**Product**
A bench vise for metalwork, with jaws that can be reset quickly and a body that turns on its base.

**Who needs it and why**
- Repair shops, school workshops and serious home users.
- They change between thin and thick work many times an hour. Winding the jaw in and out wastes their time.
- They also hold pipe, and they straighten and bend small parts on the vise itself.

**Goals**
- Jaws at least 115 mm wide, opening at least 115 mm, with at least 70 mm of depth below the jaw tops.
- Grip of at least 8 kN from a 200 N pull on the handle. It must hold when the hand is taken away.
- Moving jaw reset over its whole opening in 3 seconds.
- Under grip, play may let the top of the moving jaw tip back by no more than 0.3 mm.
- Holds steel pipe from 1/2 to 1 1/2 inch nominal (21 to 48 mm outside) without flat jaws slipping on it.
- Turns a full circle, locks at any angle, and finds square again without measuring.
- When locked, stays put under 250 N pushed sideways 400 mm from the turning axis.
- A place for light hammering and for bending strip.
- Worn gripping faces can be changed with a hand key.

**Limits**
- Mass at most 24 kg, so that one person can mount it.
- At most 500 mm long with the jaws shut.
- Bolts to a wooden bench top 35 to 45 mm thick.
- Indoor use, with filings, cutting oil and rough handling. An overeager pull must not break the vise.

**Business**
- 4,000 a year.
- Factory cost at most €110, for a shop price near €280.

---

**What 200 N on the handle does**

The grip sets nearly every section. A hand centred 190 mm from the screw gives 200 N × 0.19 m = 38 N·m. The screw has a 4 mm lead and a mean thread radius of 9.8 mm, and its thrust ring has a mean radius of 13.4 mm. At a friction of 0.12 the screw pulls 38 N·m / 3.4 mm = 11 kN. Freshly greased, at 0.10, it pulls 13 kN. I size the load path for 13 kN.

The work sits about 106 mm above the screw, so the same force tries to tip the moving jaw with 13 kN × 0.106 m = 1.4 kN·m. That moment, more than the pull, shapes the slide.

**Resetting the jaw in three seconds**

A plain 4 mm screw needs 128 / 4 = 32 turns for the full opening. A 16 mm lead needs 8, which is still slow, and with grease at 0.10 the thread overcomes the thrust ring's friction and lets the work go. So I keep the fine thread and make the nut leave it.

A half nut, 60 mm long, sits under the screw. Two springs hold it up with about 105 N, and a cam on a side lever draws it down 5.3 mm. The teeth overlap by 2.35 mm, and the lowered nut clears the screw by 2.1 mm at its closest corners. The jaw then slides by hand.

The thread is a buttress. Its load flank leans only 2 degrees, which pushes the nut down with at most 0.035 of the load. Greased friction at the front of the nut's slot, about 0.1, resists that, and the springs add to it. A flank at 5 degrees would push with 0.087, which that friction only just outweighs. The 30 degree backs let the nut slide in again. The flanks in contact cover about 550 mm², so 13 kN gives 24 MPa.

**A slide that resists tipping**

Two 25 mm round guide bars are cheap, but together they have a section modulus of 3.1 cm³ and would see about 450 MPa. A channel 56 mm wide with 8.5 mm walls has about 12.6 cm³, and sees 1.4 kN·m / 12.6 cm³ = 110 MPa. It also covers the screw from filings. A solid slide with the screw below it would weigh about 5 kg more and break the mass limit.

The slide's lower edges bear on a land at the nose of the body's shelf. A 32 mm strip along its top bears under the tunnel's roof. These two places are about 210 mm apart and stay so at every opening, because the tail still passes the back of the tunnel when the jaw is fully out. Each carries about 6.6 kN. The play is 0.2 mm, which tips the jaw's top by 0.2 × 139 / 210 = 0.13 mm.

**What gives way first**

The handle is a 14 mm rod of soft C10C steel. At about 300 MPa it starts to bend at 81 N·m, which takes a pull of some 465 N. The slide then sees up to about 255 MPa on its lower edges and 200 MPa in tension along its top. Grey iron could crack there; ductile iron would at worst take a slight set. Body, front jaw, nut and nut block are therefore ductile iron. The base is mainly squeezed and the locking plate only lightly bent, and plain cast iron is enough for both.

**Holding the nut**

I could cut the nut's slot straight into the shelf, but the shelf ends 22 mm below the screw's axis and would leave the screw unguided. A separate closed block rises through a window in the shelf. It has a slot for the nut and a 22.5 mm bore for the screw at either end. Its front bears on the window's wall, so its four M6 screws only stop it from tipping.

**Turning and locking**

A single central lock bolt would lie under the slide, out of reach. Instead, two M10 bolts stand up from a plate beneath the base's inner lip. Their nuts sit beside the tunnel, in flutes that clear a socket. With 20 N·m on each nut the bolts pull 20 / (0.2 × 0.010) = 10 kN each. At a friction of 0.1 and a mean radius of 68 mm, the foot's face alone holds 136 N·m. An 8 mm pin drops through the foot into one of eight notches, for square and 45 degrees.

The jaws meet 90 mm ahead of the swivel axis, 3 mm beyond the base. The handle can reach 232 mm from the screw, but the screw is only 101 mm above the bench, so the handle must swing in front of the bench edge.

**Gripping faces, pipe and hammering**

The flat inserts are case-hardened 16MnCr5, 127 mm wide, each on two M6 screws. Below them sit toothed V jaws of 42CrMo4. Their tips stay 4 mm behind the line where the inserts meet, which leaves the throat free for flat work. With tips 8.5 mm behind it they would close only on rounds of about 27.2 mm and up. Their toothed faces stand at 57 degrees to the screw, so the 4.5 mm that each V jaw reaches further in takes 9 × sin 57° = 7.5 mm off that, and they close on rounds of about 19.7 mm. An M6 socket screw across its tang keeps each V jaw in; a pin would have to be driven out. Behind the rear jaw the body carries a flat anvil of about 54 × 43 mm and a tapered horn.

**Processes at 4,000 a year**

The cost aim rules out steel plate welded and machined all over. The large pieces are sand cast, and only their fitting faces and the anvil are machined. That asks for at least 1 degree of draft, rounded edges and 2 mm of stock on most fitting faces. Body and front jaw part on their middle plane, with cores for tunnel, channel and pockets.

- The lead screw is turned from 32 mm C45 bar.
- The lever is forged C45, with its cam milled and induction hardened.
- The pipe jaws are investment cast with their teeth.
- The lock nuts are turned from hexagon bar, and the spring plate is laser cut.
- Screws, pins, washers, the circlip and the bench bolts are bought in standard sizes.

Powder coat protects the large castings; their fitting faces are masked.

**Order of assembly**

1. Fit the centre pin, lever stop, rear pipe jaw and rear insert to the body.
2. From below, put in nut block, half nut, springs and spring plate, and screw them fast.
3. Press the nut down, push the lever through, and drive its cross pin outside the far cheek.
4. Put the handle through the screw's head and upset its second end.
5. Fit pipe jaw and insert to the front jaw. Slip the thrust washer onto the screw, hold spring and second washer behind the jaw's front wall, pass the screw through, and fit the circlip.
6. Throw the lever, push the slide in, and fit the stop washer and its screw through the open tail.
7. Add the base with its bench bolts, then locking plate, lock nuts and guide pin.

**Check against the brief**

The model that follows still lacks one change called for in this text: the sprung pull on the nut. It holds up the release, because the work could drop.

- Jaw width: met, 127 mm against 115. Opening: met, 128 mm against 115. Depth: met, 77 mm against 70.
- Grip: met by calculation. Friction in the tipped guides takes about a tenth of the 11 kN, which leaves about 10 kN. At a friction of 0.15 it falls to about 8 kN, so the screw must be kept greased.
- Holding without the hand: to be tested. The thread's slope of 0.065 is well below its friction, and greased friction of 0.1 in the slot is nearly three times the 0.035 that pushes the nut out. At the sides of the nut's teeth the helix shifts by 0.095 mm on the way out and the flank yields only 0.061 mm, so the screw must first be slack by 0.03 mm, or 3 degrees of the handle; whether the nut then leaves a slackened thread freely has to be tested.
- Reset in 3 seconds: to be tested.
- Jaw tip from play: met, 0.13 mm against 0.3.
- Pipe: met by calculation. The V jaws take about 19.7 to 48 mm, against the 21 to 48 mm asked for.
- Full turn: met with the guide pin lifted out and the handle held level. Lock at any angle and return to square: met.
- Sideways push: met by calculation, 136 N·m against 100.
- Hammering and bending: met, with anvil and horn.
- Changing the gripping faces: met. One 5 mm hexagon key undoes the screws of the flat inserts and of the pipe jaws.
- Mass: met, 21 kg against 24. Length shut: met, 444 mm against 500.
- Bench top: met. The M8 × 70 bolts suit 35 to 45 mm.
- Filings, cutting oil and rough handling: not shown. The slide covers the screw, but nut, cam and guides have to be run with filings and oil in them, and the vise knocked about.
- Overload: to be tested; by calculation the handle starts to bend before the slide breaks, but the nut block's front wall must still be worked out for the 30 kN or so that it then takes.
- Cost: not costed; pieces and assembly must be priced against the €110 before release. Sand castings machined only where they fit or work and bought pins serve it; the sprung pull on the nut adds to it.

One weak spot I can't accept: nothing stops the user from throwing the lever under load. The work would drop, and above roughly 3 kN of grip the thread's corners can burr unless the handle is slackened first. The cam must pull the nut through a spring too weak to draw it out of a firmly loaded thread; the spring's force has to be worked out, and the nut's middle must make room for it, as the yoke passes close above the bench bolts. It must still overcome the two springs that lift the nut, so a light grip can be lost even then, and such work must be held by hand. Whether the buyer takes that has still to be asked.

Weak spots I accept:

- The iron yoke under the cam is soft and will bed in slightly.
- Turned 90 degrees, the vise has its handle over the bench, where it can't make a full circle.
- Long work held upright can use only the outer 14 mm or so of the jaws on the far side, past the lever's shaft.

design.py (build123d, millimetres) builds the pieces and their assembly, and ends with product, the parts list, where each made piece names the folder of its shop programs. Its other words: bodies: what moves as one, the first standing still; joins: how the copies of a body hold; joints: a tree, each at 0 in the pose drawn; after: joints that move first; holds_by: the pair that keeps a setting, or hand, or load; loose: taken away before the rest moves; flexible: thin and springy; stops: copies that meet at the end of a range; couples: gears, screws, belts and cables; followers: pushed along until they touch; springs: their two ends; order: each copy with the way it comes from, and how far; show: about six seconds of the product at work; stands: false if it is held, hung or bolted down; mounted: what a wall, door or bench holds; set: formed after fitting; comes_out: pulls right out; edge: stands at a table's edge; yearly: how many are made in a year; spec: the ratings, loads, sizes and flows of such a product; aside: pushed off its place meanwhile. Part 1 of 2:

FILE: design.py
"""Quick-release bench vise, 127 mm, with anvil, pipe jaws and swivel base.

The large castings have their origin on the swivel axis, level with the tips of the bench bolts; the screw runs along x.
"""
from functools import cache
from math import cos, radians, sin, sqrt, tan

from build123d import *


DRAFT, EDGE, STOCK = 1, 2.5, 2  # the castings' draft, edge radius and machining stock
M6_HOLE, M6_CBORE = 6.6, 11  # for ISO 4762 M6

# Jaws; ledge, throat, ear and pipe screw count from the line where the inserts meet
JAW_X, JAW_TOP, JAW_W, OPENING = 90, 275, 127, 128
LEDGE, THROAT, EAR_BACK, PIPE_SCREW_X, EAR_Z = 8, 29, 34.5, 38.5, 243.5
INSERT_T, INSERT_H, TOOTH_PITCH, TOOTH_DEPTH, TOOTH_ROWS = 12.5, 21, 2, 0.6, 10
VEE_Y, VEE_DEPTH = 55, 3.5  # the upright groove that holds a thin rod
CROSS_PITCH, CROSS_ROWS = 5, 25  # cross cuts of the serration
INSERT_SCREW_Y, INSERT_CBORE, INSERT_TAP, INSERT_DRILL = 40, 7.5, 13, 15

# Pipe jaws; they close far enough to grip a 21 mm round. Their backs and tangs take the load, and the screws only keep them in
PIPE_Z, PIPE_H, PIPE_W, PIPE_TIP, PIPE_STEP, PIPE_RISE, PIPE_GAP, PIPE_WEB = 223, 32, 36, 25, 2.2, 3.4, 18, 6
PIPE_SCREW_SEAT, PIPE_SCREW_L = 21, 45  # the seat of the sunk head, from the middle plane
TANG, TANG_L, PIPE_HOLE, POCKET = 19, 17, 8, 20.5

# Front jaw and slide
SLIDE_W, SLIDE_Z, SLIDE_TOP, SLIDE_TAIL, SHOULDER_Z = 56, 136, 198, -235, 167
STRIP_W, STRIP_Z, STRIP_END, STRIP_RUNOUT = 32, 188.5, 76, 10
FRONT_X, FRONT_R, THROAT_R, BOSS_D, BOSS_X = 173.5, 77, 46, 33, 174.5
CHANNEL_W, CHANNEL_TOP, WALL_X, GUIDE_PLAY, CAST_PLAY = 39, 188, 161.5, 0.2, 2

# Body
BODY_W, ARCH_TOP, BACK_X, BACK_SLOPE, HORN_X, HORN_Z = 76, 208, -49, 13, -127, 245.5
HEAD_PLAN = [(70, -33.5), (-39, -25.5), (-130, -5)]
ANVIL_X, ANVIL_L, ANVIL_W, ANVIL_Z = -12.5, 54, 43, 274
CHEEK_X, CHEEK_Z, CHEEK_R = 115, 109, 36
SHELF_TAIL, SHELF_NOSE, SHELF_Z, SHELF_R = -64, 153, 87.5, 14
SHELF_STEPS = [(66, 2), (78, 5), (114, 5), (117, 3), (135, 3), (141, -3)]  # x, depth under the slide
FOOT_R, FOOT_Z, PAD_W, PAD_OUT, PAD_Z, FLUTE_R = 76, 99.5, 22, 68, 102, 18.5
HOLLOWS = [(-40, 26, 38, 109, 155), (-28, 34, 27, 175, 249)]  # x0, x1, width, z0, z1 of the cored rooms
WINDOW_W, WINDOW_R = 35, 6.5  # the nut block's window

# Base and swivel
BENCH_Z, PLATE_Z, SEAT_Z, BASE_CORNER_R, BASE_NOSE_R = 57, 70, 84, 18, 36
BASE_SIDE = [(-124, 0), (-11, 80.5), (87, 87)]
BENCH_HOLES = [(-92, 0), (66, -70), (66, 70)]
BENCH_SQUARE = 9  # keeps the neck of a DIN 603 M8 bolt from turning
BENCH_T, BENCH_BOLT_L, BENCH_THREAD = 40, 70, 22  # for a bench top of 35 to 45
LIP_R, LIP_Z, RECESS_R = 59.5, 75, 70
LOCK_R, LOCK_Z, SPIGOT_R, SPIGOT_Z, LOCK_RING_R, LOCK_BAR = 68, 65, 59.3, 82.5, 44, 32
LOCK_Y, LOCK_HOLE_D, LOCK_BOLT_D, LOCK_PITCH = 53, 11, 10, 1.5
NUT_AF, NUT_H, NUT_TAP, NUT_DRILL, NUT_TURN = 16, 22.5, 15.5, 18, 50
CENTRE_PIN_D, CENTRE_PIN_L, CENTRE_PIN_IN, CENTRE_SEAT, CENTRE_HOLE = 12, 30, 15, 11.98, 12.2

# The guide pin lifts out; it drops through the foot into a notch of the base's lip, and sets the vise square or at 45 degrees
GUIDE_PIN_R, GUIDE_PIN_ANGLE, GUIDE_PIN_D, GUIDE_PIN_L = 60, -114, 8, 60
GUIDE_HOLE, NOTCH_W, NOTCHES = 8.2, 8.4, 8

# Lead screw; lengths count from the shoulder of the head
SCREW_Z, HEAD_D, HEAD_L, HANDLE_AT = 158, 32, 32, 19.5
# Buttress thread 22 x 4: the load flank leans far less than friction holds in the nut's slot, and lets the nut go once the screw is slack by 0.03.
# The nut slides in down the bevelled backs of the teeth; the groove's width counts at its floor
BORE_D, SCREW_D, PITCH, THREAD_DEPTH, GROOVE_W, FLANK_ANGLE, BEVEL, BEVEL_ANGLE = 22, 21.9, 4, 2.75, 1.9, 2, 1.45, 30
RELIEF, THREAD_FROM, UNDERCUT_D, UNDERCUT_W, TAIL_TAP, TAIL_DRILL = 42, 50, 21, 1.3, 17, 21
SPRING_D, SPRING_WIRE, SPRING_L, SPRING_FREE = 29, 2.5, 19, 33
WASHER_D, WASHER_T, STOP_WASHER_D, STOP_WASHER_BORE, STOP_WASHER_T = 32, 2, 30, 10.5, 2.5
CLIP_GROOVE, CLIP_SLOT, CLIP_T, CLIP_LUG, CLIP_BACK, CLIP_GAP, CLIP_EAR, CLIP_HOLE = 21, 1.3, 1.2, 4.2, 2.8, 3.6, 4, 2  # DIN 471 22 x 1.2
HANDLE_D, HANDLE_L, HANDLE_HOLE, HANDLE_SHIFT, KNOB_D, KNOB_L, KNOB_CONE = 14, 262, 14.5, 9, 18, 14, 6

# Release lever; laid back, it lets the springs close the nut
LEVER_X, LEVER_Z, LEVER_REST, LEVER_SWING = 93, 95, 17, 130
LEVER_HOLE, LEVER_D, NECK_D, GRIP_D, GRIP_L = 13, 12.95, 8.5, 12, 56
LEVER_NECK, LEVER_BEND_R, LEVER_BEND = 45, 7, 80
FAR_HOLE, FAR_D, LEVER_STEP = 11, 10.95, 17  # the thinner far journal, whose shoulder meets the window's wall
LEVER_END, LEVER_PIN_Y, LEVER_PIN_D, LEVER_PIN_L, STOP_AT, STOP_D, STOP_L = 49, 41.5, 5, 28, 13, 6, 20
# The cam is cut in the shaft and hardened. The nut's yoke presses on one of its two flats, which keeps the lever at either end
CAM_W, CAM_SHUT, CAM_OPEN, CAM_NOSE = 16, 0.8, 6.1, 2

# Half nut: two springs lift it into the thread, and the cam draws it down by its yoke; depths count from the screw's axis
# Its top lies so low that the helix undercuts the teeth's way out by only 0.03, less than the flanks' play
NUT_L, NUT_W, NUT_PLAY, NUT_CHAMFER, NUT_TOP, NUT_DEPTH = 60, 25.8, 0.15, 0.7, 6.5, 45
NUT_BORE, NUT_MOUTH, FLANK_PLAY = 17.2, 23, 0.05
YOKE_L, YOKE_T, YOKE_BAR, EYE_L, EYE_H, EYE_R = 28, 11, 5.2, 19, 14, 3
NUT_SPRING_X, NUT_SPRING_D, NUT_SPRING_WIRE, NUT_SPRING_L, NUT_SPRING_FREE, NUT_POCKET = 22, 10, 1.4, 34, 46, 11

# Nut block: a closed box that guides nut and screw. Its front bears on the window's wall, and its flange keeps it from tipping
BLOCK_REAR, BLOCK_FRONT, BLOCK_W, BLOCK_Z, BLOCK_TOP, BLOCK_PLAY, BLOCK_CHAMFER = 51, 133, 34.8, 106, 177, 0.2, 6.5
FLANGE_L, FLANGE_Z, BLOCK_SCREW_OUT, BLOCK_SCREW_Y, BLOCK_TAP, BLOCK_DRILL = 14, 114, 7.5, 8, 12, 15
SLOT_W, SLOT_R, GUIDE_D, SPRING_PLATE_W, SPRING_PLATE_T, YOKE_PLAY = 26, 1, 22.5, 34, 3, 1.5

SEAT_STEP, INSERT_Z = JAW_TOP - INSERT_H, JAW_TOP - INSERT_H / 2
GUIDE_PIN = (GUIDE_PIN_R * cos(radians(GUIDE_PIN_ANGLE)), GUIDE_PIN_R * sin(radians(GUIDE_PIN_ANGLE)))
FLANGE = (BLOCK_REAR - FLANGE_L, BLOCK_FRONT + FLANGE_L)
WINDOW, RECESS = (BLOCK_REAR - BLOCK_PLAY, BLOCK_FRONT), (FLANGE[0] - 2, FLANGE[1] + 2)
BLOCK_SCREWS = [(x, y) for x in (BLOCK_REAR - BLOCK_SCREW_OUT, BLOCK_FRONT + BLOCK_SCREW_OUT) for y in (-BLOCK_SCREW_Y, BLOCK_SCREW_Y)]
HEAD_X, WASHER_X, TAIL_X = BOSS_X + WASHER_T, WALL_X - SPRING_L - WASHER_T, BLOCK_REAR - OPENING
SCREW_L, CLIP_AT, ROOT_D = HEAD_X - TAIL_X, HEAD_X - WASHER_X, SCREW_D - 2 * THREAD_DEPTH
LOAD_FLANK = LEVER_X - FLANK_PLAY - HEAD_X  # where one load flank of the screw lies, in phase with the nut
FLANK_SLOPE, PITCH_LINE = tan(radians(FLANK_ANGLE)), (SCREW_D - NUT_BORE) / 4  # the pitch line's depth under either crest
GROOVE_MID = (THREAD_DEPTH - PITCH_LINE) * FLANK_SLOPE + GROOVE_W / 2  # along the axis, from the load flank on the pitch line
BEVEL_FOOT = GROOVE_MID + GROOVE_W / 2 + (THREAD_DEPTH - BEVEL) * FLANK_SLOPE
STOP_PIN_LEAN = -LEVER_SWING / 2  # from upright, with the lever laid back
YOKE_DEPTH, NUT_DROP = SCREW_Z - LEVER_Z + CAM_SHUT, LEVER_D / 2 - CAM_SHUT  # the face that the cam presses, and how far its nose takes it down
SLOT_X = LEVER_X - NUT_PLAY / 2  # the screw draws the nut against the front of its slot
POCKET_DEPTH = SCREW_Z - BLOCK_Z - NUT_SPRING_L  # the springs' seats in the nut
LOW, HIGH = (Align.CENTER, Align.CENTER, Align.MIN), (Align.CENTER, Align.CENTER, Align.MAX)


def outline(*corners):
    """A face from corners (u, v), or (u, v, radius) where they are rounded."""
    with BuildSketch() as face:
        with BuildLine():
            FilletPolyline(*[c[:2] for c in corners], radius=[c[2] if len(c) > 2 else 0 for c in corners], close=True)
        make_face()
    return face.sketch


def slab(corners, width, angle=DRAFT):
    """The near half of a side outline (x, z), with draft from the parting at y = 0."""
    with BuildPart() as half:
        with BuildSketch(Plane.XZ):
            add(outline(*corners))
        extrude(amount=width / 2)
        draft(half.faces().sort_by(Axis.Y)[1:-1], Plane.XZ, angle)
    return half.part


def arch(width, bottom, top, x0, x1):
    """A round-topped section that runs along x."""
    with BuildPart() as bar:
        with BuildSketch(Plane.YZ.offset(x0)):
            with BuildLine():
                r = width / 2
                ThreePointArc((-r, top - r), (0, top), (r, top - r))
                Polyline((r, top - r), (r, bottom), (-r, bottom), (-r, top - r))
            make_face()
        extrude(amount=x1 - x0)
    return bar.part


def block(x0, x1, width, z0, z1, radius=0):
    """A block on the middle plane, with its upright edges rounded."""
    with BuildPart() as box:
        with Locations(((x0 + x1) / 2, 0, z0)):
            Box(x1 - x0, width, z1 - z0, align=LOW)
        if radius:
            fillet(box.edges().filter_by(Axis.Z), radius)
    return box.part


def chamfered(x0, x1, width, corner):
    """Corners (x, y) of a rectangle with its own corners cut off, clockwise from the rear."""
    y = width / 2
    return [(x0 + corner, -y), (x0, corner - y), (x0, y - corner), (x0 + corner, y), (x1 - corner, y), (x1, y - corner), (x1, corner - y), (x1 - corner, -y)]


def drilled(d, depth, tap_d=0, tap_depth=0):
    """A blind hole down -z with the drill's point, and its thread."""
    with BuildPart() as hole:
        with BuildSketch(Plane.XZ):
            add(outline((0, 0), (d / 2, 0), (d / 2, -depth), (0, -depth - d / 2 / tan(radians(59)))))
        revolve(axis=Axis.Z)
        if tap_d:
            Cylinder(tap_d / 2, tap_depth, align=HIGH)
    return hole.part


def seams(part):
    """The edges that the last feature left on a near half, clear of the parting and the underside."""
    return part.edges(Select.NEW).filter_by(lambda e: e.center().Y < -0.5 and e.center().Z > SEAT_Z + 1)


def thread_groove(crest, way):
    """One right-hand turn of the thread's groove, whose load flank starts on +x; way is -1 in the screw and 1 in the nut."""
    floor, air = THREAD_DEPTH - 0.01, 0.2
    corners = [(-air, -(PITCH_LINE + air) * FLANK_SLOPE), (floor, GROOVE_MID - GROOVE_W / 2), (floor, GROOVE_MID + GROOVE_W / 2),
               (BEVEL, BEVEL_FOOT), (-air, BEVEL_FOOT + (BEVEL + air) * tan(radians(BEVEL_ANGLE)))]
    with BuildPart() as turn:
        with BuildLine() as path:
            Helix(PITCH, PITCH, crest)
        with BuildSketch(Plane.XZ):
            add(outline(*[(crest + way * depth, -way * along) for depth, along in corners]))
        sweep(path=path.line, is_frenet=True)
    return turn.part


def tang_pocket(side):
    """The cored pocket for a pipe jaw; side is -1 in the rear jaw and 1 in the front jaw."""
    with BuildPart() as pocket:
        with BuildSketch(Plane.YZ.offset(JAW_X + side * (THROAT - 2))):
            with Locations((0, PIPE_Z)):
                RectangleRounded(POCKET, POCKET, 3)
        extrude(amount=side * (TANG_L + 4))
    return pocket.part


def jaw_cuts(side):
    """The insert's seat, its two M6 holes and the hole for the pipe jaw's screw."""
    with BuildPart() as cuts:
        with Locations((JAW_X, 0, SEAT_STEP)):
            Box(2 * INSERT_T, JAW_W + 2, 2 * INSERT_H, align=LOW)
        with Locations(*[Pos(JAW_X + side * INSERT_T, y, INSERT_Z) * Rot(0, -side * 90, 0) for y in (-INSERT_SCREW_Y, INSERT_SCREW_Y)]):
            add(drilled(5, INSERT_DRILL, 6, INSERT_TAP))
        with Locations(Pos(JAW_X + side * PIPE_SCREW_X, 0, PIPE_Z) * Rot(90, 0, 0)):
            Cylinder(3, BODY_W / 2, align=HIGH)  # tapped M6 in the far wall
            Cylinder(M6_HOLE / 2, BODY_W / 2, align=LOW)
        with Locations(Pos(JAW_X + side * PIPE_SCREW_X, -PIPE_SCREW_SEAT, PIPE_Z) * Rot(90, 0, 0)):
            Cylinder(M6_CBORE / 2, BODY_W / 2, align=LOW)
    return cuts.part


def back_z(x):
    """The height of the rear jaw's sloping back."""
    return JAW_TOP - 1 - (JAW_X - INSERT_T - x) * tan(radians(BACK_SLOPE))


@cache
def body_casting():
    """The outside of the body, with stock on the anvil, the pads and the shelf."""
    face_x, ear_x, ledge_x = JAW_X - THROAT, JAW_X - EAR_BACK, JAW_X - LEDGE
    anvil0, anvil1, shelf_y = ANVIL_X - ANVIL_L / 2, ANVIL_X + ANVIL_L / 2, -SLIDE_W / 2
    with BuildPart() as half:
        # Widths: the round-shouldered tunnel, and the head that narrows to the horn
        add(arch(BODY_W, 0, ARCH_TOP, HEAD_PLAN[-1][0], SHELF_NOSE))
        split(bisect_by=Plane.XZ)
        with BuildSketch():
            with BuildLine():
                ThreePointArc(*HEAD_PLAN)
                Polyline(HEAD_PLAN[-1], (HEAD_PLAN[-1][0], 0), (HEAD_PLAN[0][0], 0), HEAD_PLAN[0])
            make_face()
        extrude(amount=JAW_TOP)
        fillet(seams(half).sort_by(SortBy.LENGTH)[-1], 4)
        # Side outline: back, horn, jaw face and cheek
        add(slab([(-63, SEAT_Z), (BACK_X, 117, 90), (BACK_X, 187, 45), (-100, 219, 90), (HORN_X, HORN_Z, 7.5), (-46, HORN_Z, 20),
                  (face_x, back_z(face_x)), (face_x, CHEEK_Z, CHEEK_R), (CHEEK_X, CHEEK_Z, 4), (CHEEK_X, SEAT_Z)], BODY_W + 4), mode=Mode.INTERSECT)
        fillet(seams(half), EDGE)
        # Anvil
        anvil = slab([(anvil0, EAR_Z - 5), (anvil0, ANVIL_Z + STOCK), (anvil1, ANVIL_Z + STOCK), (anvil1, EAR_Z - 5)], ANVIL_W)
        add(anvil.fillet(2, anvil.edges().group_by(Axis.Y)[0].filter_by(Axis.Z)))
        fillet(seams(half), 2)
        # Ear that carries the insert
        ear = slab([(ear_x, EAR_Z, 3), (ear_x, back_z(ear_x) + 0.5, 3), (ledge_x, back_z(ledge_x) + 0.5), (ledge_x, EAR_Z, 2)], JAW_W)
        add(ear.fillet(1, ear.edges().group_by(Axis.Y)[0]))
        fillet(seams(half).filter_by(lambda e: e.center().Z < back_z(ear_x) - 3), 2)
        # Shelf
        add(slab([(SHELF_TAIL, SEAT_Z), (SHELF_TAIL, SLIDE_Z + STOCK), (SHELF_NOSE, SLIDE_Z + STOCK), (SHELF_NOSE, SHELF_Z, SHELF_R),
                  (LEVER_X, SHELF_Z), (LEVER_X, SEAT_Z)], SLIDE_W))
        fillet(seams(half).filter_by_position(Axis.Y, -BODY_W, shelf_y + 0.1), 3)
        rim = half.edges().filter_by_position(Axis.Y, shelf_y - 0.1, shelf_y + 0.1).filter_by_position(Axis.Z, 0, SLIDE_Z)
        fillet(rim.filter_by(lambda e: not SHELF_TAIL + 1 < e.center().X < CHEEK_X + 5), 1.5)
        # Foot
        with BuildSketch(Plane.XZ):
            add(outline((0, SEAT_Z), (FOOT_R, SEAT_Z), (FOOT_R - EDGE, FOOT_Z, 3), (0, FOOT_Z + 2)))
        revolve(axis=Axis.Z, revolution_arc=-180)
        fillet(seams(half), 3)
        # The lock nut's pad, and the flute that clears a socket
        with BuildSketch(Plane.XY.offset(PAD_Z + STOCK)):
            add(outline((1 - PAD_W / 2, -PAD_OUT, 6), (PAD_W / 2 - 1, -PAD_OUT, 6), (PAD_W / 2, shelf_y), (-PAD_W / 2, shelf_y)))
        extrude(amount=-12, taper=-20)
        with Locations((0, -LOCK_Y, PAD_Z + STOCK)):
            Cylinder(FLUTE_R, ARCH_TOP, align=LOW, mode=Mode.SUBTRACT)
        mirror(about=Plane.XZ)
    return half.part


@cache
def body_hollows():
    """What the core leaves: the tunnel's arch, the two rooms that lighten it, and the pipe jaw's pocket."""
    with BuildPart() as room:
        add(arch(SLIDE_W + 2 * CAST_PLAY, SLIDE_Z + STOCK, SLIDE_TOP - 1.5, HORN_X + 20, SHELF_NOSE + 20))
        for sizes in HOLLOWS:
            hollow = block(*sizes)
            add(hollow.fillet(8, hollow.edges()))
        add(tang_pocket(-1))
    return room.part


def shelf_relief():
    """The steps in the shelf's top, which leave a land at its nose."""
    steps = [(x, SLIDE_Z - depth) for x, depth in SHELF_STEPS]
    near = slab([(steps[0][0], SLIDE_Z + 6), *steps, (steps[-1][0], SLIDE_Z + 6)], BODY_W + 4, -DRAFT)
    return near + near.mirror(Plane.XZ)


def guide_section():
    """The broached outline (y, z) of the tunnel: floor, and the slot for the slide's strip."""
    side, slot, top = SLIDE_W / 2 + CAST_PLAY, (STRIP_W + GUIDE_PLAY) / 2, SLIDE_TOP + GUIDE_PLAY
    right = [(side, SLIDE_Z), (side, SHOULDER_Z - 10), (slot, STRIP_Z - 4), (slot, top)]
    return right + [(-y, z) for y, z in reversed(right)]


def make_body():
    with BuildPart() as body:
        add(body_casting())
        add([body_hollows(), shelf_relief(), jaw_cuts(-1)], mode=Mode.SUBTRACT)
        with BuildSketch(Plane.YZ):
            add(outline(*guide_section()))
        extrude(amount=2 * SHELF_NOSE, both=True, mode=Mode.SUBTRACT)
        add(block(ANVIL_X - ANVIL_L, ANVIL_X + ANVIL_L, BODY_W, ANVIL_Z, ANVIL_Z + 5), mode=Mode.SUBTRACT)
        # Window and flange seats of the nut block, with their four M6 holes
        add(block(*WINDOW, WINDOW_W, 0, SLIDE_Z + 1, WINDOW_R), mode=Mode.SUBTRACT)
        add(block(*RECESS, WINDOW_W, 0, FLANGE_Z, WINDOW_R), mode=Mode.SUBTRACT)
        with Locations(*[Pos(x, y, FLANGE_Z) * Rot(180, 0, 0) for x, y in BLOCK_SCREWS]):
            add(drilled(5, BLOCK_DRILL, 6, BLOCK_TAP), mode=Mode.SUBTRACT)
        # Swivel
        with Locations((0, -LOCK_Y, PAD_Z), (0, LOCK_Y, PAD_Z)):
            Cylinder(FLUTE_R - 0.5, 2 * STOCK, align=LOW, mode=Mode.SUBTRACT)
            Cylinder(LOCK_HOLE_D / 2, PAD_Z, align=HIGH, mode=Mode.SUBTRACT)
        with Locations(GUIDE_PIN):
            Cylinder(GUIDE_HOLE / 2, PAD_Z, align=LOW, mode=Mode.SUBTRACT)
        with Locations(Pos(0, 0, SEAT_Z) * Rot(180, 0, 0)):
            add(drilled(CENTRE_SEAT, CENTRE_PIN_IN + 2), mode=Mode.SUBTRACT)
        # Lever
        with Locations(Pos(LEVER_X, 0, LEVER_Z) * Rot(90, 0, 0)):
            Cylinder(LEVER_HOLE / 2, BODY_W, align=LOW, mode=Mode.SUBTRACT)
            Cylinder(FAR_HOLE / 2, BODY_W, align=HIGH, mode=Mode.SUBTRACT)
        with Locations(Pos(LEVER_X - STOP_AT, BODY_W / 2, LEVER_Z) * Rot(-90, 0, 0)):
            add(drilled(STOP_D, STOP_L / 2 + 2), mode=Mode.SUBTRACT)
    return body.part

@cache
def front_jaw_casting():
    """The outside of the front jaw and its slide, with stock on the strip, the boss and the lower edges."""
    face_x, ear_x, ledge_x, root_x = JAW_X + THROAT, JAW_X + EAR_BACK, JAW_X + LEDGE, JAW_X - THROAT
    top, bottom, strip_top = JAW_TOP - 0.5, SLIDE_Z - STOCK, SLIDE_TOP - 0.5
    side = [(root_x + 5, bottom), (FRONT_X, bottom), (FRONT_X, top, FRONT_R), (root_x + 5, top)]
    with BuildPart() as jaw:
        # Ear, blended into the jaw's flat side
        add(slab(side, JAW_W))
        add(slab([(root_x, EAR_Z), (ear_x, EAR_Z, 4), (ear_x, top + 5), (root_x, top + 5)], JAW_W), mode=Mode.INTERSECT)
        add(slab(side, SLIDE_W))
        fillet(seams(jaw).filter_by_position(Axis.Y, -0.01 - SLIDE_W / 2, 0.01 - SLIDE_W / 2), 6)
        crown = jaw.faces().filter_by(GeomType.CONE).sort_by(SortBy.AREA)[-1]
        fillet(crown.edges().filter_by(lambda e: e.center().Y < 1 - SLIDE_W / 2 and e.center().X > ear_x - 1), EDGE)
        # Throat
        add(slab([(root_x, SHOULDER_Z - 2), (face_x, SHOULDER_Z - 2, THROAT_R), (face_x, EAR_Z, 6), (ledge_x, EAR_Z), (ledge_x, top + 5),
                  (root_x, top + 5)], JAW_W + 4, -DRAFT), mode=Mode.SUBTRACT)
        flank = jaw.faces().filter_by(Plane.XZ).sort_by(Axis.Y)[1]
        fillet(flank.edges().filter_by(lambda e: e.center().X < face_x + 1 and SHOULDER_Z - 5 < e.center().Z < EAR_Z - 6), EDGE)
        # Strip; its unmachined end sweeps up into the jaw's face
        add(slab([(SLIDE_TAIL, SHOULDER_Z), (SLIDE_TAIL, SLIDE_TOP + STOCK), (STRIP_END, SLIDE_TOP + STOCK), (STRIP_END, SHOULDER_Z)],
                 STRIP_W + 2 * CAST_PLAY))
        add(slab([(root_x, SHOULDER_Z), (root_x, strip_top), (face_x + 1, strip_top, 12), (face_x + 1, PIPE_Z), (ear_x, PIPE_Z),
                  (ear_x, SHOULDER_Z)], STRIP_W - 1))
        mirror(about=Plane.XZ)
        # Slide, and the boss under the screw's head
        add(arch(SLIDE_W, bottom, SHOULDER_Z + SLIDE_W / 2, SLIDE_TAIL, ear_x))
        with Locations(Pos(BOSS_X + STOCK, 0, SCREW_Z) * Rot(0, 90, 0)):
            Cylinder(BOSS_D / 2, 3 * STOCK, align=HIGH)
    return jaw.part


def channel():
    """The cored room under the slide."""
    room = arch(CHANNEL_W, SLIDE_Z - 20, CHANNEL_TOP, SLIDE_TAIL - 20, WALL_X)
    return room.fillet(3, room.edges().group_by(Axis.X)[-1].sort_by(Axis.Z)[1:])


def make_front_jaw():
    with BuildPart() as jaw:
        add(front_jaw_casting())
        add([channel(), tang_pocket(1), jaw_cuts(1)], mode=Mode.SUBTRACT)
        # Guides: the lower edges, and the top and sides of the strip
        split(bisect_by=Plane.XY.offset(SLIDE_Z))
        add(block(SLIDE_TAIL, JAW_X, SLIDE_W, SLIDE_TOP, PIPE_Z), mode=Mode.SUBTRACT)
        with BuildSketch(Plane.XY.offset(STRIP_Z)):
            with Locations(*[((SLIDE_TAIL + STRIP_END) / 2, side * (STRIP_W / 2 + STRIP_RUNOUT)) for side in (-1, 1)]):
                SlotCenterToCenter(STRIP_END - SLIDE_TAIL + 2, 2 * STRIP_RUNOUT)
        extrude(amount=SLIDE_TOP - STRIP_Z, mode=Mode.SUBTRACT)
        # Seat and bearing of the screw
        with Locations(Pos(BOSS_X, 0, SCREW_Z) * Rot(0, 90, 0)):
            Cylinder(BOSS_D, 2 * STOCK, align=LOW, mode=Mode.SUBTRACT)
            Cylinder(BORE_D / 2, BORE_D, align=HIGH, mode=Mode.SUBTRACT)
    return jaw.part


def base_casting():
    """The three-cornered plate with bowed sides and the round seat, with stock below and above."""
    with BuildPart() as base:
        with BuildSketch(Plane.XY.offset(BENCH_Z - STOCK)) as plan:
            with BuildLine():
                ThreePointArc(*BASE_SIDE)
                mirror(about=Plane.XZ)
                x, y = BASE_SIDE[-1]
                Line((x, y), (x, -y))
            make_face()
            fillet(plan.vertices().group_by(Axis.X)[-1], BASE_CORNER_R)
            fillet(plan.vertices().sort_by(Axis.X)[0], BASE_NOSE_R)
        extrude(amount=PLATE_Z - BENCH_Z + STOCK)
        draft(base.faces().sort_by(Axis.Z)[1:-1], Plane.XY.offset(BENCH_Z), 2)
        fillet(base.edges().group_by(Axis.Z)[-1], 1.5)
        with Locations((0, 0, BENCH_Z)):
            Cone(FOOT_R + 0.6, FOOT_R, SEAT_Z + STOCK - BENCH_Z, align=LOW)
        fillet(base.edges(Select.NEW).group_by(Axis.Z)[-1], 2)
    return base.part


def make_base():
    with BuildPart() as base:
        add(base_casting())
        split(bisect_by=Plane.XY.offset(BENCH_Z))
        split(bisect_by=Plane.XY.offset(SEAT_Z), keep=Keep.BOTTOM)
        Cylinder(LIP_R, SEAT_Z, align=LOW, mode=Mode.SUBTRACT)
        Cylinder(RECESS_R, LIP_Z, align=LOW, mode=Mode.SUBTRACT)
        with Locations(*BENCH_HOLES):
            Box(BENCH_SQUARE, BENCH_SQUARE, PLATE_Z, align=LOW, mode=Mode.SUBTRACT)
        with BuildSketch():  # the guide pin's notches
            with PolarLocations(GUIDE_PIN_R - NOTCH_W / 2, NOTCHES, GUIDE_PIN_ANGLE):
                SlotCenterToCenter(NOTCH_W, NOTCH_W)
        extrude(amount=SEAT_Z, mode=Mode.SUBTRACT)
    return base.part


def plate_windows():
    """The two openings that lighten the locking plate, with their draft."""
    with BuildPart() as windows:
        with BuildSketch(Plane.XY.offset(LOCK_Z - 3)) as plan:
            Circle(LOCK_RING_R)
            Rectangle(LOCK_BAR, 2 * LOCK_R, mode=Mode.SUBTRACT)
            fillet(plan.vertices().filter_by(lambda v: abs(v.Y) > 1), 8)
        extrude(amount=SEAT_Z, taper=-2)
    return windows.part


def make_locking_plate():
    with BuildPart() as plate:
        with BuildSketch(Plane.XZ):
            add(outline((0, LOCK_Z), (LOCK_R, LOCK_Z), (LOCK_R, LIP_Z), (SPIGOT_R, LIP_Z), (SPIGOT_R, SPIGOT_Z), (0, SPIGOT_Z)))
        revolve(axis=Axis.Z)
        add(plate_windows(), mode=Mode.SUBTRACT)
        with BuildSketch():
            Circle(CENTRE_HOLE / 2)
            with Locations((0, -LOCK_Y), (0, LOCK_Y)):
                Circle(LOCK_BOLT_D / 2)  # tapped M10 for the lock bolts
        extrude(amount=SEAT_Z, mode=Mode.SUBTRACT)
        with Locations((*GUIDE_PIN, LIP_Z)):
            Cylinder(GUIDE_PIN_D / 2 + 2, SEAT_Z, align=LOW, mode=Mode.SUBTRACT)  # the guide pin stands on the flange
    return plate.part


def lock_nut_profile():
    """Corners (r, z) of the chamfer and the crown."""
    r = NUT_AF / 2
    return [(r - 0.5, 0), (r + 2, 1.5), (r + 2, NUT_H - 2.5), (r - 5, NUT_H)]


def make_lock_nut():
    with BuildPart() as nut:
        with BuildSketch():
            RegularPolygon(NUT_AF / 2, 6, major_radius=False)
        extrude(amount=NUT_H)
        with BuildSketch(Plane.XZ):
            add(outline((0, 0), *lock_nut_profile(), (0, NUT_H)))
        revolve(axis=Axis.Z, mode=Mode.INTERSECT)
        add(drilled(LOCK_BOLT_D - LOCK_PITCH, NUT_DRILL, LOCK_BOLT_D, NUT_TAP), rotation=(180, 0, 0), mode=Mode.SUBTRACT)
    return nut.part


def make_jaw_insert():
    """Its back lies on z = 0 and its teeth point up."""
    with BuildPart() as insert:
        Box(JAW_W, INSERT_H, INSERT_T, align=LOW)
        for plane, pitch, rows in ((Plane.YZ, TOOTH_PITCH, TOOTH_ROWS), (Plane.XZ, CROSS_PITCH, CROSS_ROWS)):
            with BuildSketch(plane):
                with Locations((0, INSERT_T)), GridLocations(pitch, 0, rows, 1):
                    RegularPolygon(TOOTH_DEPTH, 4)
            extrude(amount=JAW_W, both=True, mode=Mode.SUBTRACT)
        with BuildSketch(Plane.XZ):
            with Locations((VEE_Y, INSERT_T)):
                RegularPolygon(VEE_DEPTH, 4)
        extrude(amount=INSERT_H, both=True, mode=Mode.SUBTRACT)
        with Locations((-INSERT_SCREW_Y, 0, INSERT_T), (INSERT_SCREW_Y, 0, INSERT_T)):
            CounterBoreHole(M6_HOLE / 2, M6_CBORE / 2, INSERT_CBORE)  # for ISO 4762 M6
    return insert.part


def pipe_jaw_casting():
    """Its back lies on x = 0 and its teeth point along +x."""
    steps = [(PIPE_TIP - (k + 1 - tip) * PIPE_STEP, (3.5 - k) * PIPE_RISE - (1 - tip) * 0.6, (1 - tip) * 0.6) for k in range(4) for tip in (1, 0)]
    upper = [(0, PIPE_H / 2, 5), (PIPE_TIP, PIPE_H / 2, 1.5), *steps]
    with BuildPart() as jaw:
        with BuildSketch(Plane.XZ):
            add(outline(*upper, *[(x, -z, *r) for x, z, *r in reversed(upper)]))
        extrude(amount=PIPE_W / 2, both=True)
        add(block(PIPE_WEB, 2 * PIPE_TIP, PIPE_GAP, -PIPE_H, PIPE_H, 3), mode=Mode.SUBTRACT)
        with BuildSketch(Plane.YZ):
            RectangleRounded(TANG, TANG, 3)
        extrude(amount=-TANG_L)
        fillet(jaw.faces().filter_by(Plane.YZ).sort_by(Axis.X)[1].inner_wires()[0].edges(), 0.8)
    return jaw.part


def make_pipe_jaw():
    with BuildPart() as jaw:
        add(pipe_jaw_casting())
        with Locations((THROAT - PIPE_SCREW_X, 0, 0)):
            Cylinder(PIPE_HOLE / 2, PIPE_W, rotation=(90, 0, 0), mode=Mode.SUBTRACT)
    return jaw.part


def screw_profile():
    """Corners (r, z) of the turned screw, from the head's end to the tail."""
    head, r, root = HEAD_D / 2, SCREW_D / 2, ROOT_D / 2
    return [(head - 1, HEAD_L), (head, HEAD_L - 1), (head, 0.5), (head - 0.5, 0), (r, 0), (r, THREAD_DEPTH - RELIEF), (root, -RELIEF),
            (root, -THREAD_FROM), (r, -THREAD_FROM - THREAD_DEPTH), (r, THREAD_DEPTH - SCREW_L), (root, -SCREW_L)]


def make_lead_screw():
    """Along z, with the head's shoulder on z = 0."""
    groove = thread_groove(SCREW_D / 2, -1)
    with BuildPart() as screw:
        with BuildSketch(Plane.XZ):
            add(outline((0, HEAD_L), *screw_profile(), (0, -SCREW_L)))
            # The undercut that lets the thrust washer lie flat, and the circlip's groove
            for d, width, z in ((UNDERCUT_D, UNDERCUT_W, 0), (CLIP_GROOVE, CLIP_SLOT, -CLIP_AT)):
                with Locations((d / 2, z)):
                    Rectangle(1, width, align=(Align.MIN, Align.MAX), mode=Mode.SUBTRACT)
        revolve(axis=Axis.Z)
        turns = [LOAD_FLANK + k * PITCH for k in range(-60, 10)]
        with Locations(*[(0, 0, z) for z in turns if -SCREW_L - 1.5 * PITCH < z < -THREAD_FROM]):
            add(groove, mode=Mode.SUBTRACT)
        with Locations((0, 0, HANDLE_AT)):
            Cylinder(HANDLE_HOLE / 2, 2 * HEAD_D, rotation=(90, 0, 0), mode=Mode.SUBTRACT)
        with Locations(Pos(0, 0, -SCREW_L) * Rot(180, 0, 0)):
            add(drilled(8.5, TAIL_DRILL, 10, TAIL_TAP), mode=Mode.SUBTRACT)  # M10 for the stop screw
    return screw.part


def make_handle():
    end = HANDLE_L / 2
    with BuildPart() as handle:
        with BuildSketch(Plane.XZ):
            knob = [(HANDLE_D / 2, end - KNOB_L), (KNOB_D / 2, end - KNOB_L + KNOB_CONE, 3), (KNOB_D / 2, end, 4), (0, end)]
            add(outline(*knob, *[(r, -z, *rest) for r, z, *rest in reversed(knob)]))
        revolve(axis=Axis.Z)
    return handle.part


def lever_forging():
    """The shaft lies on y and the grip points along -x, both in the parting plane z = 0."""
    with BuildPart() as lever:
        with BuildSketch():
            add(outline((0, LEVER_END), (FAR_D / 2 - 1, LEVER_END), (FAR_D / 2, LEVER_END - 1), (FAR_D / 2, LEVER_STEP), (LEVER_D / 2, LEVER_STEP),
                        (LEVER_D / 2, -LEVER_NECK, 5), (0, -LEVER_NECK)))
        revolve(axis=Axis.Y)
        with BuildLine() as neck:
            Line((0, -BODY_W / 2), (0, -LEVER_NECK))
            bend = JernArc((0, -LEVER_NECK), (0, -1), LEVER_BEND_R, -LEVER_BEND)
        with BuildSketch(Plane.XZ.offset(BODY_W / 2)):
            Circle(NECK_D / 2)
        sweep(path=neck.line)
        along = Plane(bend @ 1, x_dir=bend % 1, z_dir=(0, 0, 1))
        with BuildSketch(along):
            add(outline((0, 0), (0, NECK_D / 2), (GRIP_L - 0.6, GRIP_D / 2, 1), (GRIP_L, 0)))
        revolve(axis=Axis(along.origin, along.x_dir))
    return lever.part


def cam_section():
    """The cam's outline (x, z) with the lever laid back: a deep flat below, a round nose, and a shallow flat that comes down when it is thrown."""
    with BuildSketch() as cam:
        Circle(LEVER_D / 2)
        with Locations(Pos(0, -CAM_SHUT), Rot(0, 0, LEVER_SWING) * Pos(0, -CAM_OPEN)):
            Rectangle(2 * LEVER_D, LEVER_D, align=(Align.CENTER, Align.MAX), mode=Mode.SUBTRACT)
        fillet(cam.vertices().group_by(Axis.Y)[0].sort_by(Axis.X)[-1], CAM_NOSE)
    return cam.sketch


def make_release_lever():
    with BuildPart() as lever:
        add(lever_forging())
        with BuildSketch(Plane.XZ):
            Circle(LEVER_D)
            add(cam_section(), rotation=LEVER_REST, mode=Mode.SUBTRACT)
        extrude(amount=CAM_W / 2, both=True, mode=Mode.SUBTRACT)
        with Locations((0, LEVER_PIN_Y, 0)):
            Cylinder(LEVER_PIN_D / 2, 2 * LEVER_D, rotation=(0, STOP_PIN_LEAN - LEVER_REST, 0), mode=Mode.SUBTRACT)
    return lever.part


def nut_half_casting():
    """The nut hangs under the x axis, with its yoke below it and stock on its top, ends and sides."""
    x, top, yoke, tip = NUT_L / 2 + STOCK, STOCK - NUT_TOP, YOKE_L / 2, -YOKE_DEPTH - YOKE_BAR
    with BuildPart() as casting:
        add(slab([(-x, -NUT_DEPTH), (x, -NUT_DEPTH), (x, top), (-x, top)], NUT_W + 2 * STOCK))
        add(slab([(-yoke, tip, 4), (yoke, tip, 4), (yoke, -POCKET_DEPTH), (-yoke, -POCKET_DEPTH)], YOKE_T))
        fillet(casting.edges(Select.NEW).filter_by(lambda e: e.center().Y < -0.5), 2)
        mirror(about=Plane.XZ)
    return casting.part


def make_nut_half():
    groove = thread_groove(NUT_BORE / 2, 1)
    with BuildPart() as half:
        add(nut_half_casting())
        with BuildSketch(Plane.XY.offset(-NUT_TOP)):
            add(outline(*chamfered(-NUT_L / 2, NUT_L / 2, NUT_W, NUT_CHAMFER)))
        extrude(amount=-SCREW_Z, mode=Mode.INTERSECT)
        Cylinder(NUT_BORE / 2, NUT_L, rotation=(0, 90, 0), mode=Mode.SUBTRACT)
        with Locations(*[Rot(0, turn, 0) * Pos(0, 0, NUT_L / 2) for turn in (90, -90)]):
            Cone(NUT_MOUTH / 2 - 3, NUT_MOUTH / 2, 3, align=HIGH, mode=Mode.SUBTRACT)
        with Locations(*[Rot(0, 90, 0) * Pos(0, 0, (k + 0.5) * PITCH) * Rot(0, 0, 180) for k in range(-9, 8)]):
            add(groove, mode=Mode.SUBTRACT)
        with BuildSketch(Plane.XZ):
            with Locations((0, EYE_H / 2 - YOKE_DEPTH)):
                RectangleRounded(EYE_L, EYE_H, EYE_R)
        extrude(amount=YOKE_T, both=True, mode=Mode.SUBTRACT)
        with Locations((-NUT_SPRING_X, 0, -POCKET_DEPTH), (NUT_SPRING_X, 0, -POCKET_DEPTH)):
            Cylinder(NUT_POCKET / 2, NUT_DEPTH, align=HIGH, mode=Mode.SUBTRACT)
    return half.part


def nut_block_casting():
    """A round-topped block on a flange, with stock on all but its top."""
    rear, front, width = BLOCK_REAR - STOCK, BLOCK_FRONT + STOCK, BLOCK_W + 2 * STOCK
    x0, x1, under, over, top = FLANGE[0] - STOCK, FLANGE[1] + STOCK, BLOCK_Z - STOCK, FLANGE_Z + STOCK, BLOCK_TOP + 2
    with BuildPart() as casting:
        add(slab([(x0, under), (x1, under), (x1, over), (front, over, 3), (front, top), (rear, top), (rear, over, 3), (x0, over)], width))
        add(arch(width, 0, BLOCK_TOP, x0 - 1, x1 + 1), mode=Mode.INTERSECT)
        mirror(about=Plane.XZ)
    return casting.part


def make_nut_block():
    with BuildPart() as nut_block:
        add(nut_block_casting())
        with BuildSketch(Plane.XY.offset(BLOCK_Z)):
            add(outline(*chamfered(*FLANGE, BLOCK_W, BLOCK_CHAMFER)))
            with Locations(*BLOCK_SCREWS):
                Circle(M6_HOLE / 2, mode=Mode.SUBTRACT)
        extrude(amount=BLOCK_TOP, mode=Mode.INTERSECT)
        with BuildSketch(Plane.XY.offset(FLANGE_Z)):
            Rectangle(3 * BLOCK_FRONT, 2 * BLOCK_W)
            add(outline(*chamfered(BLOCK_REAR, BLOCK_FRONT, BLOCK_W, BLOCK_CHAMFER)), mode=Mode.SUBTRACT)
        extrude(amount=BLOCK_TOP, mode=Mode.SUBTRACT)
        with Locations((LEVER_X, 0, SCREW_Z)):
            Cylinder(GUIDE_D / 2, BLOCK_FRONT, rotation=(0, 90, 0), mode=Mode.SUBTRACT)
        with BuildSketch():
            with Locations((SLOT_X, 0)):
                RectangleRounded(NUT_L + NUT_PLAY, SLOT_W, SLOT_R)
        extrude(amount=BLOCK_TOP + 1, mode=Mode.SUBTRACT)
    return nut_block.part


def make_spring_plate():
    """It shuts the nut block from below and seats the nut's springs."""
    with BuildPart() as plate:
        with BuildSketch():
            add(outline(*chamfered(*FLANGE, SPRING_PLATE_W, BLOCK_CHAMFER)))
            with Locations((LEVER_X, 0)):
                RectangleRounded(YOKE_L + 2 * YOKE_PLAY, YOKE_T + 2 * YOKE_PLAY, YOKE_PLAY, mode=Mode.SUBTRACT)
            with Locations(*BLOCK_SCREWS):
                Circle(M6_HOLE / 2, mode=Mode.SUBTRACT)
        extrude(amount=SPRING_PLATE_T)
    return plate.part


def tube(outer, wall, length):
    with BuildPart() as ring:
        Cylinder(outer / 2, length, align=LOW)
        Hole(outer / 2 - wall)
    return ring.part


def make_screw_spring():
    return tube(SPRING_D, SPRING_WIRE, SPRING_L)


def make_nut_spring():
    return tube(NUT_SPRING_D, NUT_SPRING_WIRE, NUT_SPRING_L)


def make_washer(bore, outer, thickness):
    return tube(outer, (outer - bore) / 2, thickness)


def make_circlip():
    """DIN 471, as it sits in its groove."""
    inner, across = CLIP_GROOVE / 2, (CLIP_GAP + CLIP_EAR) / 2
    down = sqrt((inner + CLIP_LUG - CLIP_HOLE) ** 2 - across**2)
    with BuildPart() as ring:
        with BuildSketch():
            with Locations((0, 0.2 * CLIP_BACK)):
                Circle(inner + 0.8 * CLIP_BACK)
            Rectangle(CLIP_GAP + 2 * CLIP_EAR, CLIP_GROOVE, align=(Align.CENTER, Align.MAX))
            Circle(inner + CLIP_LUG, mode=Mode.INTERSECT)
            Circle(inner, mode=Mode.SUBTRACT)
            Rectangle(CLIP_GAP, CLIP_GROOVE, align=(Align.CENTER, Align.MAX), mode=Mode.SUBTRACT)
            with Locations((-across, -down), (across, -down)):
                Circle(CLIP_HOLE / 2, mode=Mode.SUBTRACT)
        extrude(amount=CLIP_T)
    return ring.part


def make_pin(d, length, grooved=0):
    """A solid pin on z = 0. Three grooves from that end swell it by about 0.2 to grip a drilled hole; the swell is left off"""
    with BuildPart() as pin:
        Cylinder(d / 2, length, align=LOW)
        chamfer(pin.edges().filter_by(GeomType.CIRCLE), d / 10)
        if grooved:
            with BuildSketch():
                with PolarLocations(d / 2, 3):
                    RegularPolygon(d / 16, 4)
            extrude(amount=grooved, mode=Mode.SUBTRACT)
    return pin.part

def make_spring_pin(d, length, taper):
    """ISO 8752, from z = 0 down."""
    with BuildPart() as pin:
        with Locations((0, 0, -length / 2)):
            Cylinder(d / 2, length)
            chamfer(pin.edges().filter_by(GeomType.CIRCLE), taper, 0.1 * d)
            Cylinder(0.3 * d, length, mode=Mode.SUBTRACT)
        with Locations((0, -d / 2, -length / 2)):
            Box(0.12 * d, d, length, mode=Mode.SUBTRACT)
    return pin.part


def make_carriage_bolt(d, pitch, length, thread, head_d, head_h, neck):
    """DIN 603."""
    dome = (head_d**2 / 4 + head_h**2) / (2 * head_h)
    with BuildPart() as bolt:
        with Locations((0, 0, head_h - dome)):
            Sphere(dome)
        split(bisect_by=Plane.XY)
        Box(d, d, neck, align=HIGH)
        Cylinder((d - 0.65 * pitch) / 2, length - thread, align=HIGH)
        with Locations((0, 0, thread - length)):
            Cylinder(d / 2, thread, align=HIGH)
        chamfer(bolt.edges().sort_by(Axis.Z)[0], 0.6 * pitch)
    return bolt.part


def make_hex_screw(d, length, flats, head_h):
    """ISO 4017."""
    with BuildPart() as screw:
        Cylinder(d / 2, length, align=HIGH)
        chamfer(screw.edges().sort_by(Axis.Z)[0], 0.06 * d)
        with BuildSketch():
            RegularPolygon(flats / 2, 6, major_radius=False)
        extrude(amount=head_h)
    return screw.part


def make_hex_nut(d, flats, height):
    """ISO 4032."""
    with BuildPart() as nut:
        with BuildSketch():
            RegularPolygon(flats / 2, 6, major_radius=False)
            Circle(d / 2, mode=Mode.SUBTRACT)
        extrude(amount=height)
    return nut.part


def make_cap_screw(d, length, head_d, key):
    """ISO 4762."""
    with BuildPart() as screw:
        Cylinder(head_d / 2, d, align=LOW)
        Cylinder(d / 2, length, align=HIGH)
        ends = screw.edges().filter_by(GeomType.CIRCLE).sort_by(Axis.Z)
        chamfer([ends[0], ends[-1]], d / 10)
        with BuildSketch(Plane.XY.offset(d)):
            RegularPolygon(key / 2, 6, major_radius=False)
        extrude(amount=-0.55 * d, mode=Mode.SUBTRACT)
    return screw.part


if __name__ == "__main__":
    insert, pipe_jaw, lock_nut, nut_spring = make_jaw_insert(), make_pipe_jaw(), make_lock_nut(), make_nut_spring()
    cap_screw, block_screw, pipe_screw = make_cap_screw(6, 16, 10, 5), make_cap_screw(6, 20, 10, 5), make_cap_screw(6, PIPE_SCREW_L, 10, 5)
    bench_bolt, bench_washer, bench_nut = make_carriage_bolt(8, 1.25, BENCH_BOLT_L, BENCH_THREAD, 20, 4.5, 5), make_washer(8.4, 24, 2), make_hex_nut(8, 13, 6.8)
    lock_bolt, washer = make_hex_screw(LOCK_BOLT_D, 50, NUT_AF, 6.4), make_washer(BORE_D, WASHER_D, WASHER_T)
    along_x, along_y = Rot(0, 90, 0), Rot(-90, 0, 0)
    inserts = [Pos(JAW_X + side * INSERT_T, 0, INSERT_Z) * Rot(0, -side * 90, 0) * Rot(0, 0, 90) for side in (-1, 1)]
    pivot = Pos(LEVER_X, 0, LEVER_Z)
    assembly = Compound(children=[
        Location() * make_base(),  # Base-1
        *[Pos(x, y, PLATE_Z) * bench_bolt for x, y in BENCH_HOLES],  # Bench bolt
        *[Pos(x, y, BENCH_Z - BENCH_T - 2) * bench_washer for x, y in BENCH_HOLES],  # Bench washer
        *[Pos(x, y, BENCH_Z - BENCH_T - 2) * Rot(180, 0, 0) * bench_nut for x, y in BENCH_HOLES],  # Bench nut
        Location() * make_body(),  # Body-1
        Location() * make_locking_plate(),  # Locking plate-1
        *[Pos(0, y, LOCK_Z) * Rot(180, 0, 0) * lock_bolt for y in (-LOCK_Y, LOCK_Y)],  # Lock bolt
        *[Pos(0, y, PAD_Z) * Rot(0, 0, NUT_TURN) * lock_nut for y in (-LOCK_Y, LOCK_Y)],  # Lock nut
        Pos(0, 0, SEAT_Z + CENTRE_PIN_IN - CENTRE_PIN_L) * make_pin(CENTRE_PIN_D, CENTRE_PIN_L),  # Centre pin-1
        Pos(*GUIDE_PIN, LIP_Z) * make_pin(GUIDE_PIN_D, GUIDE_PIN_L),  # Guide pin-1
        Location() * make_front_jaw(),  # Front jaw-1
        *[place * insert for place in inserts],  # Jaw insert
        *[place * Pos(x, 0, INSERT_T - INSERT_CBORE) * cap_screw for place in inserts for x in (-INSERT_SCREW_Y, INSERT_SCREW_Y)],  # Insert screw
        *[Pos(JAW_X + side * THROAT, 0, PIPE_Z) * Rot(0, 0, 90 + side * 90) * pipe_jaw for side in (-1, 1)],  # Pipe jaw
        *[Pos(JAW_X + side * PIPE_SCREW_X, -PIPE_SCREW_SEAT, PIPE_Z) * Rot(90, 0, 0) * pipe_screw for side in (-1, 1)],  # Pipe jaw screw
        Pos(HEAD_X, 0, SCREW_Z) * along_x * make_lead_screw(),  # Lead screw-1
        Pos(HEAD_X + HANDLE_AT, HANDLE_SHIFT, SCREW_Z) * along_y * make_handle(),  # Handle-1
        Pos(WALL_X - SPRING_L, 0, SCREW_Z) * along_x * make_screw_spring(),  # Screw spring-1
        *[Pos(x, 0, SCREW_Z) * along_x * washer for x in (WASHER_X, BOSS_X)],  # Washer
        Pos(WASHER_X - CLIP_T, 0, SCREW_Z) * along_x * Rot(0, 0, 90) * make_circlip(),  # Circlip-1
        Pos(TAIL_X - STOP_WASHER_T, 0, SCREW_Z) * along_x * make_washer(STOP_WASHER_BORE, STOP_WASHER_D, STOP_WASHER_T),  # Stop washer-1
        Pos(TAIL_X - STOP_WASHER_T, 0, SCREW_Z) * Rot(0, -90, 0) * make_cap_screw(10, 16, 16, 8),  # Stop screw-1
        Location() * make_nut_block(),  # Nut block-1
        Pos(LEVER_X, 0, SCREW_Z) * make_nut_half(),  # Nut half-1
        *[Pos(LEVER_X + x, 0, BLOCK_Z) * nut_spring for x in (-NUT_SPRING_X, NUT_SPRING_X)],  # Nut spring
        Pos(0, 0, BLOCK_Z - SPRING_PLATE_T) * make_spring_plate(),  # Spring plate-1
        *[Pos(x, y, BLOCK_Z - SPRING_PLATE_T) * Rot(180, 0, 0) * block_screw for x, y in BLOCK_SCREWS],  # Block screw
        pivot * Rot(0, LEVER_REST, 0) * make_release_lever(),  # Release lever-1
        pivot * Rot(0, STOP_PIN_LEAN, 0) * Pos(0, LEVER_PIN_Y, LEVER_PIN_L / 2) * make_spring_pin(LEVER_PIN_D, LEVER_PIN_L, 1),  # Lever pin-1
        Pos(LEVER_X - STOP_AT, (BODY_W - STOP_L) / 2, LEVER_Z) * along_y * make_pin(STOP_D, STOP_L, STOP_L / 2),  # Lever stop-1
    ])

ORANGE = "#f97d16 paint"  # powder; the anvil, the slide's strip and all fitting faces are masked and stay bare
STEEL_PIN = {"material": "steel", "finish": "steel"}
BENCH_BOLTS, BENCH_WASHERS, BENCH_NUTS = [[f"Bench {kind}-{k}" for k in (1, 2, 3)] for kind in ("bolt", "washer", "nut")]
ON_BENCH = ["Base-1", *BENCH_BOLTS, *BENCH_WASHERS, *BENCH_NUTS]
BLOCK_FIXING = [f"Block screw-{k}" for k in (1, 2, 3, 4)]
NUT_SPRINGS = ["Nut spring-1", "Nut spring-2"]
NUT_DOWN = {"Nut half-1": [0, 0, -NUT_DROP]}
SLACK, PLATE_DROP = {"near lock": 180, "far lock": 180}, LOCK_PITCH / 2  # half a turn of both nuts lets the locking plate down
HANDLE_RUN = HANDLE_L / 2 - KNOB_L - HEAD_D / 2 + 0.6  # from the middle until a knob meets the head
product = {
    "name": "Quick-release bench vise",
    "yearly": 4000,
    "pieces": {
        "Base": {"folder": "base", "material": "cast iron", "finish": ORANGE},
        "Body": {"folder": "body", "material": "ductile iron", "finish": ORANGE},
        "Front jaw": {"folder": "front_jaw", "material": "ductile iron", "finish": ORANGE},
        "Locking plate": {"folder": "locking_plate", "material": "cast iron", "finish": "blackened steel"},
        "Lock nut": {"folder": "lock_nut", "material": "free-cutting steel 11SMnPb30", "finish": "blackened steel"},
        "Jaw insert": {"folder": "jaw_insert", "material": "case-hardening steel 16MnCr5", "finish": "steel"},
        "Pipe jaw": {"folder": "pipe_jaw", "material": "alloy steel 42CrMo4", "finish": "blackened steel"},
        "Lead screw": {"folder": "lead_screw", "material": "steel C45", "finish": "zinc steel"},
        # Soft steel, so that the handle bends before the slide does
        "Handle": {"folder": "handle", "material": "cold-heading steel C10C", "finish": "zinc steel", "set": True},
        "Release lever": {"folder": "release_lever", "material": "steel C45", "finish": "zinc steel"},
        # Thread, cam, pivots and guides run in grease
        "Nut half": {"folder": "nut_half", "material": "ductile iron", "finish": "blackened steel"},
        "Nut block": {"folder": "nut_block", "material": "ductile iron", "finish": "blackened steel"},
        "Spring plate": {"folder": "spring_plate", "material": "mild steel S235", "finish": "zinc steel"},
        "Screw spring": {"folder": "screw_spring", "material": "spring steel", "finish": "steel"},
        "Nut spring": {"folder": "nut_spring", "material": "spring steel", "finish": "steel"},
        "Bench bolt": {"bought": f"carriage bolt M8 x {BENCH_BOLT_L}, DIN 603, class 4.6, zinc plated", "material": "zinc steel", "finish": "zinc steel", "grams": 29,
                       "threads": [{"male": True, "d": 8, "pitch": 1.25, "from": [0, 0, -BENCH_BOLT_L], "to": [0, 0, BENCH_THREAD - BENCH_BOLT_L]}]},
        "Bench washer": {"bought": "large or penny washer ISO7093 M8, 24 x 2, zinc steel", "material": "mild steel", "finish": "zinc steel", "grams": 6.2},
        "Bench nut": {"bought": "ISO4032 M8"},
        # These five kinds are class 8.8, and are drawn tight with thread-locking compound
        "Lock bolt": {"bought": "ISO4017 M10x50"},
        "Insert screw": {"bought": "ISO4762 M6x16"},
        "Pipe jaw screw": {"bought": "ISO4762 M6x45"},
        "Block screw": {"bought": "ISO4762 M6x20"},
        "Stop screw": {"bought": "ISO4762 M10x16"},
        # One backs the screw's spring, and one takes the thrust under its head
        "Washer": {"bought": "support ring 22 x 32 x 2, hardened steel, DIN 988", "material": "spring steel", "finish": "steel", "grams": 6.7},
        "Stop washer": {"bought": "large or penny washer ISO7093 M10, 30 x 2.5, zinc steel", "material": "mild steel", "finish": "zinc steel", "grams": 12},
        "Circlip": {"bought": "shaft circlip DIN 471 22 x 1.2, groove 21 x 1.3", "material": "spring steel", "finish": "blackened spring steel", "grams": 1.5,
                    "flexible": True},
        "Centre pin": {"bought": f"ISO2338 {CENTRE_PIN_D}x{CENTRE_PIN_L}"},
        "Guide pin": {"bought": f"ISO2338 {GUIDE_PIN_D}x{GUIDE_PIN_L}"},
        "Lever stop": {"bought": f"grooved pin {STOP_D} x {STOP_L}, half-length grooves, steel, ISO 8741", **STEEL_PIN, "grams": 4.4},
        "Lever pin": {"bought": "slotted spring pin ISO 8752 5 x 28, heavy duty, 17.54 kN", "material": "spring steel", "finish": "oiled spring steel", "grams": 2.6},
    },
